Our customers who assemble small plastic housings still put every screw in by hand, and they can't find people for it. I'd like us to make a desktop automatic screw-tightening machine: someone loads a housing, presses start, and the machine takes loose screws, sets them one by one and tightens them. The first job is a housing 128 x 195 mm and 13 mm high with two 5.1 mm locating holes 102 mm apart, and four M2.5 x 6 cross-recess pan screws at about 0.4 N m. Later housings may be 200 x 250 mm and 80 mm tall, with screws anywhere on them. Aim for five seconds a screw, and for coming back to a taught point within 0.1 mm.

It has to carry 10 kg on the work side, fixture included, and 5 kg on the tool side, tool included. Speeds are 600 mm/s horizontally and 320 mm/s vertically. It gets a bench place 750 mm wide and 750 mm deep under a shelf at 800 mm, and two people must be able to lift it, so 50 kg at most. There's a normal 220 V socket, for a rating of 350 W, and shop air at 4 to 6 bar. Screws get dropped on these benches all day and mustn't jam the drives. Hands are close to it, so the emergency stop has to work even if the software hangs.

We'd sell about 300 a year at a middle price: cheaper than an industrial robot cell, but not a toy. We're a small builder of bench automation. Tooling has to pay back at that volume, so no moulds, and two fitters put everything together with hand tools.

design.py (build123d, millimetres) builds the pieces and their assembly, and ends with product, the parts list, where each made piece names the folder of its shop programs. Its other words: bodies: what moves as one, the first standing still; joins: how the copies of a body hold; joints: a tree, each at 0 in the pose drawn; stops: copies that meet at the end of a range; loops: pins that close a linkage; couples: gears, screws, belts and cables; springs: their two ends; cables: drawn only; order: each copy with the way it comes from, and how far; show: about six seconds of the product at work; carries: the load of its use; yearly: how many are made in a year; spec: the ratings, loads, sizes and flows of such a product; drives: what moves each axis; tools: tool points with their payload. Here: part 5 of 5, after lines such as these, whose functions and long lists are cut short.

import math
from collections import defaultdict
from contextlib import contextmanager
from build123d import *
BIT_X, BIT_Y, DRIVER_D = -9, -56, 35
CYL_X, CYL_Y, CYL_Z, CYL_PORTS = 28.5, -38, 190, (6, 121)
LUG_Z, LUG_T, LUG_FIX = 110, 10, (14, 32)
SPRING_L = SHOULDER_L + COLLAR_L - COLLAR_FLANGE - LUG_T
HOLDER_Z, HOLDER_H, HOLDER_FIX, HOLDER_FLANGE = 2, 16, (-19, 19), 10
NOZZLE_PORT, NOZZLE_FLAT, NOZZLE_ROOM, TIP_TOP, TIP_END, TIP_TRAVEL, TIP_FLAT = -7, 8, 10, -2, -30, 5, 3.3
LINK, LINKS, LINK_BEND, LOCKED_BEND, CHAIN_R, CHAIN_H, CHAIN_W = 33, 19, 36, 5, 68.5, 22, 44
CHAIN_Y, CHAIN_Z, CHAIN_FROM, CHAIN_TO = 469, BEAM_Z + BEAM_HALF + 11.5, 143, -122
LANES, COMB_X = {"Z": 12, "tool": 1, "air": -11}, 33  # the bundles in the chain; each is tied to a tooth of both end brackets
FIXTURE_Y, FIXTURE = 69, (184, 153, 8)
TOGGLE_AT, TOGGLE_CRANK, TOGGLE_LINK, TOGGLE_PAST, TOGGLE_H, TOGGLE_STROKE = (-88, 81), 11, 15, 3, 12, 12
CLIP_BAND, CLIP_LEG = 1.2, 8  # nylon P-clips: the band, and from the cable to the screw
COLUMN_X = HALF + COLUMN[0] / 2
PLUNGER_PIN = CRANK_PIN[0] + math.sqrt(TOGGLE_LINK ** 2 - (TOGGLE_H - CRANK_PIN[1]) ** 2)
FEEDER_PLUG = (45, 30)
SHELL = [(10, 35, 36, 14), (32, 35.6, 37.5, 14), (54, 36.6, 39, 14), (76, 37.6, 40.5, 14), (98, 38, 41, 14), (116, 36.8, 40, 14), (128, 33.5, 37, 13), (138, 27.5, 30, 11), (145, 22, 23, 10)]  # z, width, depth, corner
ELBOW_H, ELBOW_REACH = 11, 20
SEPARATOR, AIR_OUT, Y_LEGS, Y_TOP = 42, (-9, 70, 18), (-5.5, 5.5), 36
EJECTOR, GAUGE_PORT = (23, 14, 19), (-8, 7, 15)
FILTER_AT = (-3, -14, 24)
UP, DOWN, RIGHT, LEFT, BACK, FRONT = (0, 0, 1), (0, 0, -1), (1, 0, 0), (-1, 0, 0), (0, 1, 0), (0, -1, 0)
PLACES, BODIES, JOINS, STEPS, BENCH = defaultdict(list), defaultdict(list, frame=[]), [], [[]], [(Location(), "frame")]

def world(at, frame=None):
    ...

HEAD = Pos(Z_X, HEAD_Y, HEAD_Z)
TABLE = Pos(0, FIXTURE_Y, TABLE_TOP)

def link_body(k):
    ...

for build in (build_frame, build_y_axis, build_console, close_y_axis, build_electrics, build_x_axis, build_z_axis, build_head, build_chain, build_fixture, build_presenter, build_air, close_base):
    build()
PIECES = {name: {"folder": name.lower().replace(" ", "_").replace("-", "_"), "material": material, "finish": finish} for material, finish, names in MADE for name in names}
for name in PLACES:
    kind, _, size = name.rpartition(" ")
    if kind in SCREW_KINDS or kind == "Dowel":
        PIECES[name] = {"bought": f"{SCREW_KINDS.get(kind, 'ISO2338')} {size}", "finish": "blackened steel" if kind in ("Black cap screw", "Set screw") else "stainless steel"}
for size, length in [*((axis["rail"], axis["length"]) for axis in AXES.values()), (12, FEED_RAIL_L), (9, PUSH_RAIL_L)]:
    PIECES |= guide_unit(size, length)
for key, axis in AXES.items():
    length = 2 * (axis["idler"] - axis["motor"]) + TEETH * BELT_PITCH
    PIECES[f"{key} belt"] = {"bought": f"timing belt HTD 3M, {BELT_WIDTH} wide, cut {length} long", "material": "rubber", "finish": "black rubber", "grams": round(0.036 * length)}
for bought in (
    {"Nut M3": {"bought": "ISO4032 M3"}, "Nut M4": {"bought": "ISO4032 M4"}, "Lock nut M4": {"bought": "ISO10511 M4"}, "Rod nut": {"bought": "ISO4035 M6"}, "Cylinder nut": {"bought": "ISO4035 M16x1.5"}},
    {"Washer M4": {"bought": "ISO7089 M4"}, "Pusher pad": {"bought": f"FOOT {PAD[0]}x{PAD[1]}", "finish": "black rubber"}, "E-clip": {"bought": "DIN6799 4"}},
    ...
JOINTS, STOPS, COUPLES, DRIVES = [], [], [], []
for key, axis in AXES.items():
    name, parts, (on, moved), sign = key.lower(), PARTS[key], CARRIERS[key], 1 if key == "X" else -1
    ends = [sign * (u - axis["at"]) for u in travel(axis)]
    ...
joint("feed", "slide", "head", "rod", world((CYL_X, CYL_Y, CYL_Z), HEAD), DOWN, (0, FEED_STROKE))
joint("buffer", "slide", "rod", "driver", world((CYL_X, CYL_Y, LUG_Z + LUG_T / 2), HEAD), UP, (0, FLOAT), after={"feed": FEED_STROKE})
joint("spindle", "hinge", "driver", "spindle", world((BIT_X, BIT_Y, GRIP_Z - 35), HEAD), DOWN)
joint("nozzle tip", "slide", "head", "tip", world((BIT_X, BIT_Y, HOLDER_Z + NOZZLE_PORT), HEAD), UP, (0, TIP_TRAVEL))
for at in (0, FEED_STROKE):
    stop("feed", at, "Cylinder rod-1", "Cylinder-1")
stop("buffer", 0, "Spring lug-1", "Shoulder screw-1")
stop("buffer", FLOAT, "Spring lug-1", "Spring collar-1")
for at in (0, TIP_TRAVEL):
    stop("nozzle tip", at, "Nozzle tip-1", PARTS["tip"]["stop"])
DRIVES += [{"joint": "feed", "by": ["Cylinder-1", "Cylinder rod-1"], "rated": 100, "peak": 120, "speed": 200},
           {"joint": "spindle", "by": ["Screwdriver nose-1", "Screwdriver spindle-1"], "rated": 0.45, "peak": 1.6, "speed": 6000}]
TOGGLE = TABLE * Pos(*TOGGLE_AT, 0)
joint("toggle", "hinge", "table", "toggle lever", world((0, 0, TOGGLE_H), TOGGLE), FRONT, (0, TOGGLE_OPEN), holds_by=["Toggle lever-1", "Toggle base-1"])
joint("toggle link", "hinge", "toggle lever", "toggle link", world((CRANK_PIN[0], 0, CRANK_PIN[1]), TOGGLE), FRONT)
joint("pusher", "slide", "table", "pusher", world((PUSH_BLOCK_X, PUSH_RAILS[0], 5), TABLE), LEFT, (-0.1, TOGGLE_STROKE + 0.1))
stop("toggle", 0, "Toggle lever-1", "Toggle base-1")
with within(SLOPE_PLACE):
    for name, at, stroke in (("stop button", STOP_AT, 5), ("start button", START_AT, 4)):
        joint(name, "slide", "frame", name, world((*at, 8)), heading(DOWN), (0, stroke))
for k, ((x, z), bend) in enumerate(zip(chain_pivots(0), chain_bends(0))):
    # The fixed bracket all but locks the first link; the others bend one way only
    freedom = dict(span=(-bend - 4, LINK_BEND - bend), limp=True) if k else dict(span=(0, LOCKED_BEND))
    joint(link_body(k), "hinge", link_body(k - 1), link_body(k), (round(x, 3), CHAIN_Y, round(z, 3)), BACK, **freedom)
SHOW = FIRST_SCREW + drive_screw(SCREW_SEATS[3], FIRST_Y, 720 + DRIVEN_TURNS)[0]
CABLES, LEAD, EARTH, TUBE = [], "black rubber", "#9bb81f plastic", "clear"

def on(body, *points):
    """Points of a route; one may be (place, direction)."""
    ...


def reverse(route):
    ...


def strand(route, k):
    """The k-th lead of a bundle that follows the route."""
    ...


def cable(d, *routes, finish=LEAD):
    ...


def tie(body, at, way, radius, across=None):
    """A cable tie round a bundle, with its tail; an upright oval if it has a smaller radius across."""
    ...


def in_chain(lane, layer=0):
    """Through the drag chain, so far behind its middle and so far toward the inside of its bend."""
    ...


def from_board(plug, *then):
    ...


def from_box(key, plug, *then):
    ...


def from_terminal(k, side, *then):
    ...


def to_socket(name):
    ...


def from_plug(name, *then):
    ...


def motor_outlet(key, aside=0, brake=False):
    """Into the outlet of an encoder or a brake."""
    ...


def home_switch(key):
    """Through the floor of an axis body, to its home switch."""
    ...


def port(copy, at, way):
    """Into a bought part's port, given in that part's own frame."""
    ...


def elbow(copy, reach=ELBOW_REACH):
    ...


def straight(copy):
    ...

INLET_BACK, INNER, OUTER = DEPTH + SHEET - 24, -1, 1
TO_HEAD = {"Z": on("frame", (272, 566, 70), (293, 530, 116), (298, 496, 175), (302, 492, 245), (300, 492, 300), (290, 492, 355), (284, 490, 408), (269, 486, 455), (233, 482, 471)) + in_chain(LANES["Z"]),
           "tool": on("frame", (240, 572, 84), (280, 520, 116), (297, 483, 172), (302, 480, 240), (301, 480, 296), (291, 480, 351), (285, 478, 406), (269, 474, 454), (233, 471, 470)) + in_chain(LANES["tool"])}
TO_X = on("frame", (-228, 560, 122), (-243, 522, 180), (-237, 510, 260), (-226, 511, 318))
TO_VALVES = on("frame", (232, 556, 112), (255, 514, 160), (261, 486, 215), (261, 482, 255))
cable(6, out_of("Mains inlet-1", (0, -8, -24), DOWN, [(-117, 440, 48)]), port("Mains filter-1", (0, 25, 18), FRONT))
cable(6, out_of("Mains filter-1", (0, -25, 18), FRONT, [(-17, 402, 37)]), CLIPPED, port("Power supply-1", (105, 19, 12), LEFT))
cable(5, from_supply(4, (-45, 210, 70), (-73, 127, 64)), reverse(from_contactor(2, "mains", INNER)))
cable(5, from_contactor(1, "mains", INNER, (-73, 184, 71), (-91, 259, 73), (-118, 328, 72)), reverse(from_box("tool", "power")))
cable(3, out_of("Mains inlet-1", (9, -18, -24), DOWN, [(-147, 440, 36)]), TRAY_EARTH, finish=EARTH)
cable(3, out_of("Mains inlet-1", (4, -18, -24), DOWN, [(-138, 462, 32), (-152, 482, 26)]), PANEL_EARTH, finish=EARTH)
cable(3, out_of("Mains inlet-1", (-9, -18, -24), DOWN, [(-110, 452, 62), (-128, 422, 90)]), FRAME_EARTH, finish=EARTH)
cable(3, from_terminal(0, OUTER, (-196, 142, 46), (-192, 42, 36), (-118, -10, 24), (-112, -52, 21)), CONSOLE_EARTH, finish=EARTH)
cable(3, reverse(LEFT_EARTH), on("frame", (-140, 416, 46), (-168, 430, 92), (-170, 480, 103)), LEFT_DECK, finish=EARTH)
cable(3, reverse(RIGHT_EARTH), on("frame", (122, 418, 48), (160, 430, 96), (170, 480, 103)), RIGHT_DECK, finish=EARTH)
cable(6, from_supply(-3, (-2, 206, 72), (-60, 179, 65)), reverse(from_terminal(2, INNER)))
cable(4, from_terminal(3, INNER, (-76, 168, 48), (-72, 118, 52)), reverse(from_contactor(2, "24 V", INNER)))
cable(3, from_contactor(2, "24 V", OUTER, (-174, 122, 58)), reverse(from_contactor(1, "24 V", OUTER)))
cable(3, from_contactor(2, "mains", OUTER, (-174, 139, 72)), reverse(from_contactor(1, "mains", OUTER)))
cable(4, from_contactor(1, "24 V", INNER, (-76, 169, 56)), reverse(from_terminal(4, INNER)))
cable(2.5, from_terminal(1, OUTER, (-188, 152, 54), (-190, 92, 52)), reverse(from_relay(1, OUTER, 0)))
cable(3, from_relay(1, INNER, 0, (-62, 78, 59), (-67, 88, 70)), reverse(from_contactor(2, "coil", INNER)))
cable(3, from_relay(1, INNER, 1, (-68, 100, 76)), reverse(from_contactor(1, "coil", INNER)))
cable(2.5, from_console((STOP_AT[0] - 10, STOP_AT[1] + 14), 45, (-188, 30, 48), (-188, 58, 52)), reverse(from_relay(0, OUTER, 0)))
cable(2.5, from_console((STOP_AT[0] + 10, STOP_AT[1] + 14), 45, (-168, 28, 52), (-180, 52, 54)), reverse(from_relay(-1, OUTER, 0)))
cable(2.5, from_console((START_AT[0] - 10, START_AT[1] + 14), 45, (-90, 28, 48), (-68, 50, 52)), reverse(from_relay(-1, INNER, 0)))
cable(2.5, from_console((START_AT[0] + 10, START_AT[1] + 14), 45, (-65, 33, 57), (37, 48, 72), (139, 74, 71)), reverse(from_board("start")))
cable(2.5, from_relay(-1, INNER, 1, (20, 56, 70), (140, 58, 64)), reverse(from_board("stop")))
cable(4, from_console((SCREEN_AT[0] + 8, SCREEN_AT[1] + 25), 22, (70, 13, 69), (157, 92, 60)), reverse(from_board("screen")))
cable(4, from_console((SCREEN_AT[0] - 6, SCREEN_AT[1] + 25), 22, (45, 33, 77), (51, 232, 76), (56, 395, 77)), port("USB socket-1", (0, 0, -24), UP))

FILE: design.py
cable(4, from_terminal(1, INNER, (-46, 160, 64), (40, 92, 64), (98, 68, 62)), reverse(from_board("power")))
cable(4, from_terminal(7, INNER, (-83, 229, 63), (-93, 256, 65)), reverse(from_box("X", "power")))
cable(4, from_terminal(6, INNER, (-60, 216, 72), (41, 336, 72), (76, 349, 67)), reverse(from_box("Y", "power")))
cable(4, from_terminal(5, INNER, (-32, 222, 76), (78, 291, 65), (166, 344, 67)), reverse(from_box("Z", "power")))
cable(4, from_board("X drive", (69, 101, 72), (-13, 241, 72), (-88, 323, 71)), reverse(from_box("X", "signal")))
cable(4, from_board("Y drive", (81, 104, 57), (65, 179, 65), (80, 263, 66)), reverse(from_box("Y", "signal")))
cable(4, from_board("Z drive", (92, 128, 64), (130, 200, 68), (168, 264, 66)), reverse(from_box("Z", "signal")))
cable(4, from_board("screwdriver", (63, 159, 74), (-34, 221, 81), (-111, 269, 68)), reverse(from_box("tool", "signal")))
cable(2.5, from_board("fan", (76, 176, 72), (20, 300, 78), (-36, 422, 76)), port("Fan-1", (-27, 14, -25), UP))
# From the drivers and the board to the Y axis and the rear panel
cable(6.5, from_box("Y", "motor", (82, 350, 69), (69, 420, 56), (52, 452, 45)), motor_outlet("Y", 3))
cable(4, from_box("Y", "encoder", (94, 330, 68), (88, 424, 46), (62, 464, 41)), motor_outlet("Y", -3))
cable(2.5, from_board("Y home", (152, 152, 70), (56, 290, 80), (2, 398, 80)), home_switch("Y"))
cable(6.5, from_box("X", "motor", (-121, 304, 79), (-165, 394, 80), (-185, 449, 77)), to_socket("X motor"))
cable(4, from_box("X", "encoder", (-103, 319, 67), (-134, 392, 78), (-161, 466, 76)), to_socket("X encoder"))
cable(2.5, from_board("X home", (145, 136, 69), (-23, 315, 70), (-129, 394, 62), (-161, 449, 45)), to_socket("X home"))
cable(4, from_board("presenter", (52, 156, 64), (-41, 322, 64), (-157, 411, 55), (-185, 453, 37)), to_socket("presenter"))
cable(6.5, from_box("Z", "motor", (175, 352, 70), (188, 438, 53)), to_socket("Z motor"))
cable(4, from_box("Z", "encoder", (170, 325, 66), (165, 437, 50)), to_socket("Z encoder"))
cable(2.5, from_board("brake", (98, 189, 64), (127, 329, 67), (135, 441, 47)), to_socket("brake"))
cable(2.5, from_board("Z home", (157, 165, 67), (101, 301, 62), (106, 441, 44)), to_socket("Z home"))
cable(5, from_box("tool", "motor", (-108, 339, 69), (18, 398, 69), (111, 450, 74)), to_socket("screwdriver"))
cable(4, from_board("depth", (164, 186, 67), (117, 327, 77), (110, 438, 81)), to_socket("depth"))
cable(2.5, from_board("vacuum", (160, 194, 66), (108, 330, 80), (82, 440, 78)), to_socket("vacuum"))
cable(4, from_board("feed valve", (97, 202, 68), (154, 331, 84), (188, 439, 76)), to_socket("feed valve"))
cable(4, from_board("vacuum valve", (93, 214, 70), (135, 332, 83), (159, 441, 78)), to_socket("vacuum valve"))
# X and Z: motor, encoder, home switch and brake
cable(6.5, from_plug("X motor", (-207, 564, 87)), strand(TO_X, 0), on("frame", (-204, 512, 358)), motor_outlet("X", -3))
cable(4, from_plug("X encoder", (-188, 569, 89)), strand(TO_X, 1), on("frame", (-197, 514, 357)), motor_outlet("X", 3))
cable(2.5, from_plug("X home", (-196, 567, 81)), strand(TO_X, 2), on("frame", (-195, 500, 356), (-156, 478, 400)), home_switch("X"))
cable(6.5, from_plug("Z motor", (233, 573, 43)), strand(TO_HEAD["Z"], 0), on("carriage", (-54, 488, 596), (-40, 504, 564), (-62, 513, 541)), motor_outlet("Z", 3))
cable(4, from_plug("Z encoder", (237, 579, 54)), strand(TO_HEAD["Z"], 1), on("carriage", (-58, 493, 594), (-54, 506, 568), (-68, 514, 546)), motor_outlet("Z", -3))
cable(2.5, from_plug("brake", (198, 591, 50)), strand(TO_HEAD["Z"], 2), on("carriage", (-62, 484, 596), (-58, 487, 566), (-70, 488, 543)), motor_outlet("Z", brake=True))
cable(2.5, from_plug("Z home", (174, 598, 42)), strand(TO_HEAD["Z"], 3), on("carriage", (-60, 474, 592), (-58, 458, 545), (-80, 440, 505), (-116, 420, 498)), home_switch("Z"))
# Screwdriver, depth sensor and vacuum switch
CORD_LOOP = on("carriage", (-45, 469, 597), (-8, 466, 593), (24, 456, 606), (36, 440, 631), (26, 420, 654), (-6, 392, 670), (-52, 360, 676))
CORD_DROP = on("head", (-88, 335, 673), (-112, 315, 663)) + on("driver", (-131, 296, 641), (-142, 283, 610)) + port("Screwdriver gland-1", (0, 0, SHELL[-1][0] + 7), DOWN)
cable(5, from_plug("screwdriver", (178, 590, 72)), strand(TO_HEAD["tool"], 0), CORD_LOOP, CORD_DROP)
cable(12, CORD_LOOP[-1:], CORD_DROP)  # the cord's sleeve
cable(15, on("carriage", (-48, 363, 678), (-66, 350, 679), (-86, 336, 677)))  # and its coupling
# A clip holds the depth sensor's lead close to the head plate, so that its loop goes down beside the presenter
cable(4, from_plug("depth", (201, 591, 80)), strand(TO_HEAD["tool"], 1),
      on("carriage", (-45, 472, 590), (-15, 468, 590), (14, 452, 609), (16, 430, 636), (-2, 398, 658), (-38, 365, 664)),
      on("head", (-72, 330, 654), (-104, 284, 631), (-113, 253, 590), (-114, 246, 542), (-134, 242, 502), (-177, 250, 478), (-208, 264, 451), (-217, 290, 418), (-199, 322, 384)),
      *[port("Cable clip 4-1", (-CLIP_LEG - 2, y, CLIP_BAND + 2), BACK) for y in (-5, 5)],
      on("head", ((-190.5, 312, 299), DOWN), ((-182, 321, 287), (1, 1.1, 0))), port("Depth sensor plug-1", (21, 0, 4.5), LEFT))
cable(2.5, from_plug("vacuum", (163, 580, 67)), strand(TO_HEAD["tool"], 2),
      on("carriage", (-55, 462, 600), (-22, 436, 586), (-18, 412, 564), (-38, 394, 553), (-57, 384, 564), (-60, 396, 590), (-78, 420, 604)), port("Vacuum switch-1", (6.5, 6, 9), LEFT))
# Valves and presenter
cable(4, from_plug("feed valve", (204, 564, 88)), strand(TO_VALVES, 0), on("frame", (261, 478, 361)), port("Valve coil-1", (9, 34, 53), FRONT))
cable(4, from_plug("vacuum valve", (188, 572, 88)), strand(TO_VALVES, 1), port("Valve coil-2", (9, 34, 53), FRONT))
cable(4, from_plug("presenter", (-201, 549, 48), (-230, 544, 68), (-300, 460, 120), (-323, 385, 150)), port("Presenter case-1", (-6, FEEDER_PLUG[0] + 12, FEEDER_PLUG[1]), FRONT))
# Air: supply, valves, cylinder, ejector and nozzle
cable(6, on("frame", (460, 64, 3), (451, 84, 3), (453, 135, 3), (449, 224, 3), (440, 318, 6), (395, 338, 34), (350, 348, 76), (322, 359, 109)), elbow("Elbow G1/4-1", ELBOW_REACH + 4))
for leg, copy, rise in zip(Y_LEGS, ("Elbow G1/8-2", "Elbow G1/8-1"), ([], [(275, 466, 235), (275, 462, 285), (272, 452, 312)])):
    cable(6, reverse(port("Y fitting-1", (leg, 0, Y_TOP + 3), DOWN) + port("Y fitting-1", (leg, 0, Y_TOP - 12), DOWN)), on("frame", *rise), elbow(copy), finish=TUBE)
cable(6, reverse(straight("Fitting G1/8-1")), on("frame", (268, 369, 380), (278, 392, 402), (281, 425, 427), (270, 446, 460), (238, 454, 472)), in_chain(-14.5),
      on("carriage", (-38, 452, 600), (8, 446, 603), (28, 432, 623), (22, 414, 644), (-8, 386, 659), (-45, 352, 660)), on("head", (-77, 322, 646), (-96, 296, 628), (-105, 281, 620)), elbow("Flow control-2"), finish=TUBE)
cable(6, reverse(straight("Fitting G1/8-2")), on("frame", (271, 365, 366), (284, 390, 391), (287, 430, 424), (273, 453, 462), (238, 461, 476)), in_chain(-8, 3.2),
      on("carriage", (-38, 459, 598), (12, 455, 598), (33, 440, 621), (29, 420, 646), (-2, 389, 663), (-42, 352, 667)), on("head", (-76, 312, 650), (-92, 284, 615), (-93, 275, 570), (-88, 275, 525), (-83, 277, 501)), elbow("Flow control-1"), finish=TUBE)
cable(6, reverse(straight("Fitting G1/8-3")), on("frame", (268, 372, 278), (280, 392, 332), (290, 422, 392), (280, 452, 446), (240, 461, 468)), in_chain(-8, -3.2),
      on("carriage", (-56, 456, 610), (-42, 430, 602), (-44, 402, 592)), elbow("Elbow M5-2"), finish=TUBE)
FILTER_ENDS = [port("Vacuum filter-1", (FILTER_AT[0] + side * 31, *FILTER_AT[1:]), (-side, 0, 0)) + port("Vacuum filter-1", (FILTER_AT[0] + side * 17, *FILTER_AT[1:]), (-side, 0, 0)) for side in (-1, 1)]
cable(6, reverse(elbow("Elbow M5-3")), on("carriage", (-134, 340, 592), (-154, 358, 603), (-144, 378, 615)), FILTER_ENDS[0], finish=TUBE)
cable(4, port("Ejector-1", GAUGE_PORT, BACK), on("carriage", (-108, 378, 601), (-119, 395, 602)), port("Vacuum switch-1", (0, -16, 8), BACK), finish=TUBE)
cable(6, reverse(FILTER_ENDS[1]), on("carriage", (-38, 380, 620), (-17, 372, 634), (-22, 358, 652), (-50, 342, 662)),
      on("head", (-94, 318, 664), (-142, 300, 651), (-188, 286, 621), (-218, 274, 580), (-232, 262, 532), (-225, 250, 480), (-200, 243, 432), (-172, 246, 378), (-150, 257, 325)), elbow("Elbow M5-1"), finish=TUBE)
tie("carriage", (16, 452, 604), (0.8, -0.4, 0.4), 11)
tie("carriage", (22, 417, 649), (-0.5, -0.7, 0.5), 11)
tie("frame", (284, 430, 422), (-0.15, 0.65, 0.75), 9)
tie("frame", (COLUMN_X, 458, 471), LEFT, 10)
for lane, across in zip(LANES.values(), (5.8, 5.8, 7)):
    tie("frame", (CHAIN_FROM + COMB_X, CHAIN_Y + lane, CHAIN_Z - 2), LEFT, 8.3, across)
    tie("carriage", (CHAIN_TO + COMB_X, CHAIN_Y + lane, CHAIN_Z + 2 * CHAIN_R - 2), RIGHT, 8.3, across)

product = {
    "name": "Desktop screw-driving robot",
    "yearly": 300,
    "pieces": PIECES,
    "bodies": dict(BODIES),
    "joins": JOINS,
    "joints": JOINTS,
    "stops": STOPS,
    "loops": [{"between": ["toggle link", "pusher"], "at": world((PLUNGER_PIN, 0, TOGGLE_H), TOGGLE), "axis": FRONT},
              {"between": [link_body(LINKS - 1), "carriage"], "at": [CHAIN_TO, CHAIN_Y, CHAIN_Z + 2 * CHAIN_R], "axis": BACK}],
    "couples": COUPLES,
    "springs": [{"copy": "Buffer spring-1", "from": ["driver", world((CYL_X, CYL_Y, LUG_Z + LUG_T), HEAD)], "to": ["rod", world((CYL_X, CYL_Y, LUG_Z + LUG_T + SPRING_L), HEAD)]},
                {"copy": "Tip spring-1", "from": ["tip", world((BIT_X, BIT_Y, HOLDER_Z + TIP_TOP), HEAD)], "to": ["head", world((BIT_X, BIT_Y, HOLDER_Z + NOZZLE_ROOM), HEAD)]}],
    "drives": DRIVES,
    "tools": [{"on": "Nozzle holder-1", "at": world((BIT_X, BIT_Y, HOLDER_Z + TIP_END), HEAD), "payload_kg": 5}, {"on": "Fixture plate-1", "at": world((0, FIXTURE[1] / 2, 0), TABLE), "payload_kg": 10}],
    # Rails: 220 V, 4 A, from the fused and switched inlet through the filter to the power supply, and on through both contactors to the screwdriver's supply.
    #   Earth has a screw of its own on tray, rear panel, frame, console and each deck panel; the console's lead comes from the earth terminal on the DIN rail.
    #   24 V, 14.6 A, from the power supply to the terminals; through a 3.15 A fuse to the stop relay and the board, whose 2 A fuse feeds screen, fan and sensors (0.7 A).
    #   24 V switched, 11 A at most, through both contactors in series: a 5 A fuse for each driver, and 2 A on the board for presenter, valves and Z brake (0.9 A).
    #   30 V, 2 A, from the screwdriver's supply.  5 V, 0.5 A, from the board's converter.
    # Stop: each contact of the button opens one channel of the stop relay. Its immediate output has the board brake the axes (60 ms, 18 mm) and close the Z brake;
    #   0.2 s later its delayed outputs drop both contactors, whatever the board does. It resets only by the start button's second contact, in series with the contactors'
    #   mirror contacts, so a welded one is found. A second press of start homes the axes. Without power the feed valve lifts the screwdriver through its flow control.
    # X, Y (3 A) and Z (4 A) motors: their drivers (5 A), by 6.5 mm leads of 4 x 0.75 mm2; their encoders by 4 mm leads. Step, direction, enable, and the alarm with its return:
    #   the "drive" sockets. An alarm contact opens on a fault; that of Z closes the brake without the microcontroller.
    # Z brake, feed valve, vacuum valve and screwdriver start: transistor outputs of the board, at the sockets of those names. Fan: 24 V at the "fan" socket.
    # X, Y and Z home, depth, vacuum, screw ready, clutch trip, start, the stop relay's output and the switched rail: inputs of the board. Screen: its serial port.
    # The board's sockets, by JST series and pins: drives XH 6, screen XH 4, sensors XH 3, valves XH 2; screwdriver XA 4, presenter XA 3, brake XA 2; start PH 3, fan PH 2; stop VH 2.
    # Each outside lead has its own plug on the rear panel. X climbs the left column; Z and the tool climb the right one and pass the drag chain with three air tubes.
    "cables": CABLES,
    "order": STEPS[0],
    "show": SHOW,
    "carries": [{"on": ["Fixture plate-1"], "newtons": 100}],
    "spec": {"grams": 44000, "volts": 220, "watts": 350,
             "flows": [{"of": "air", "bar": 0.7, "in": world((BIT_X, BIT_Y, HOLDER_Z + TIP_END + 1), HEAD), "out": world((BIT_X, BIT_Y - NOZZLE_FLAT, HOLDER_Z + NOZZLE_PORT), HEAD)}]},  # 0.7 bar of vacuum
}
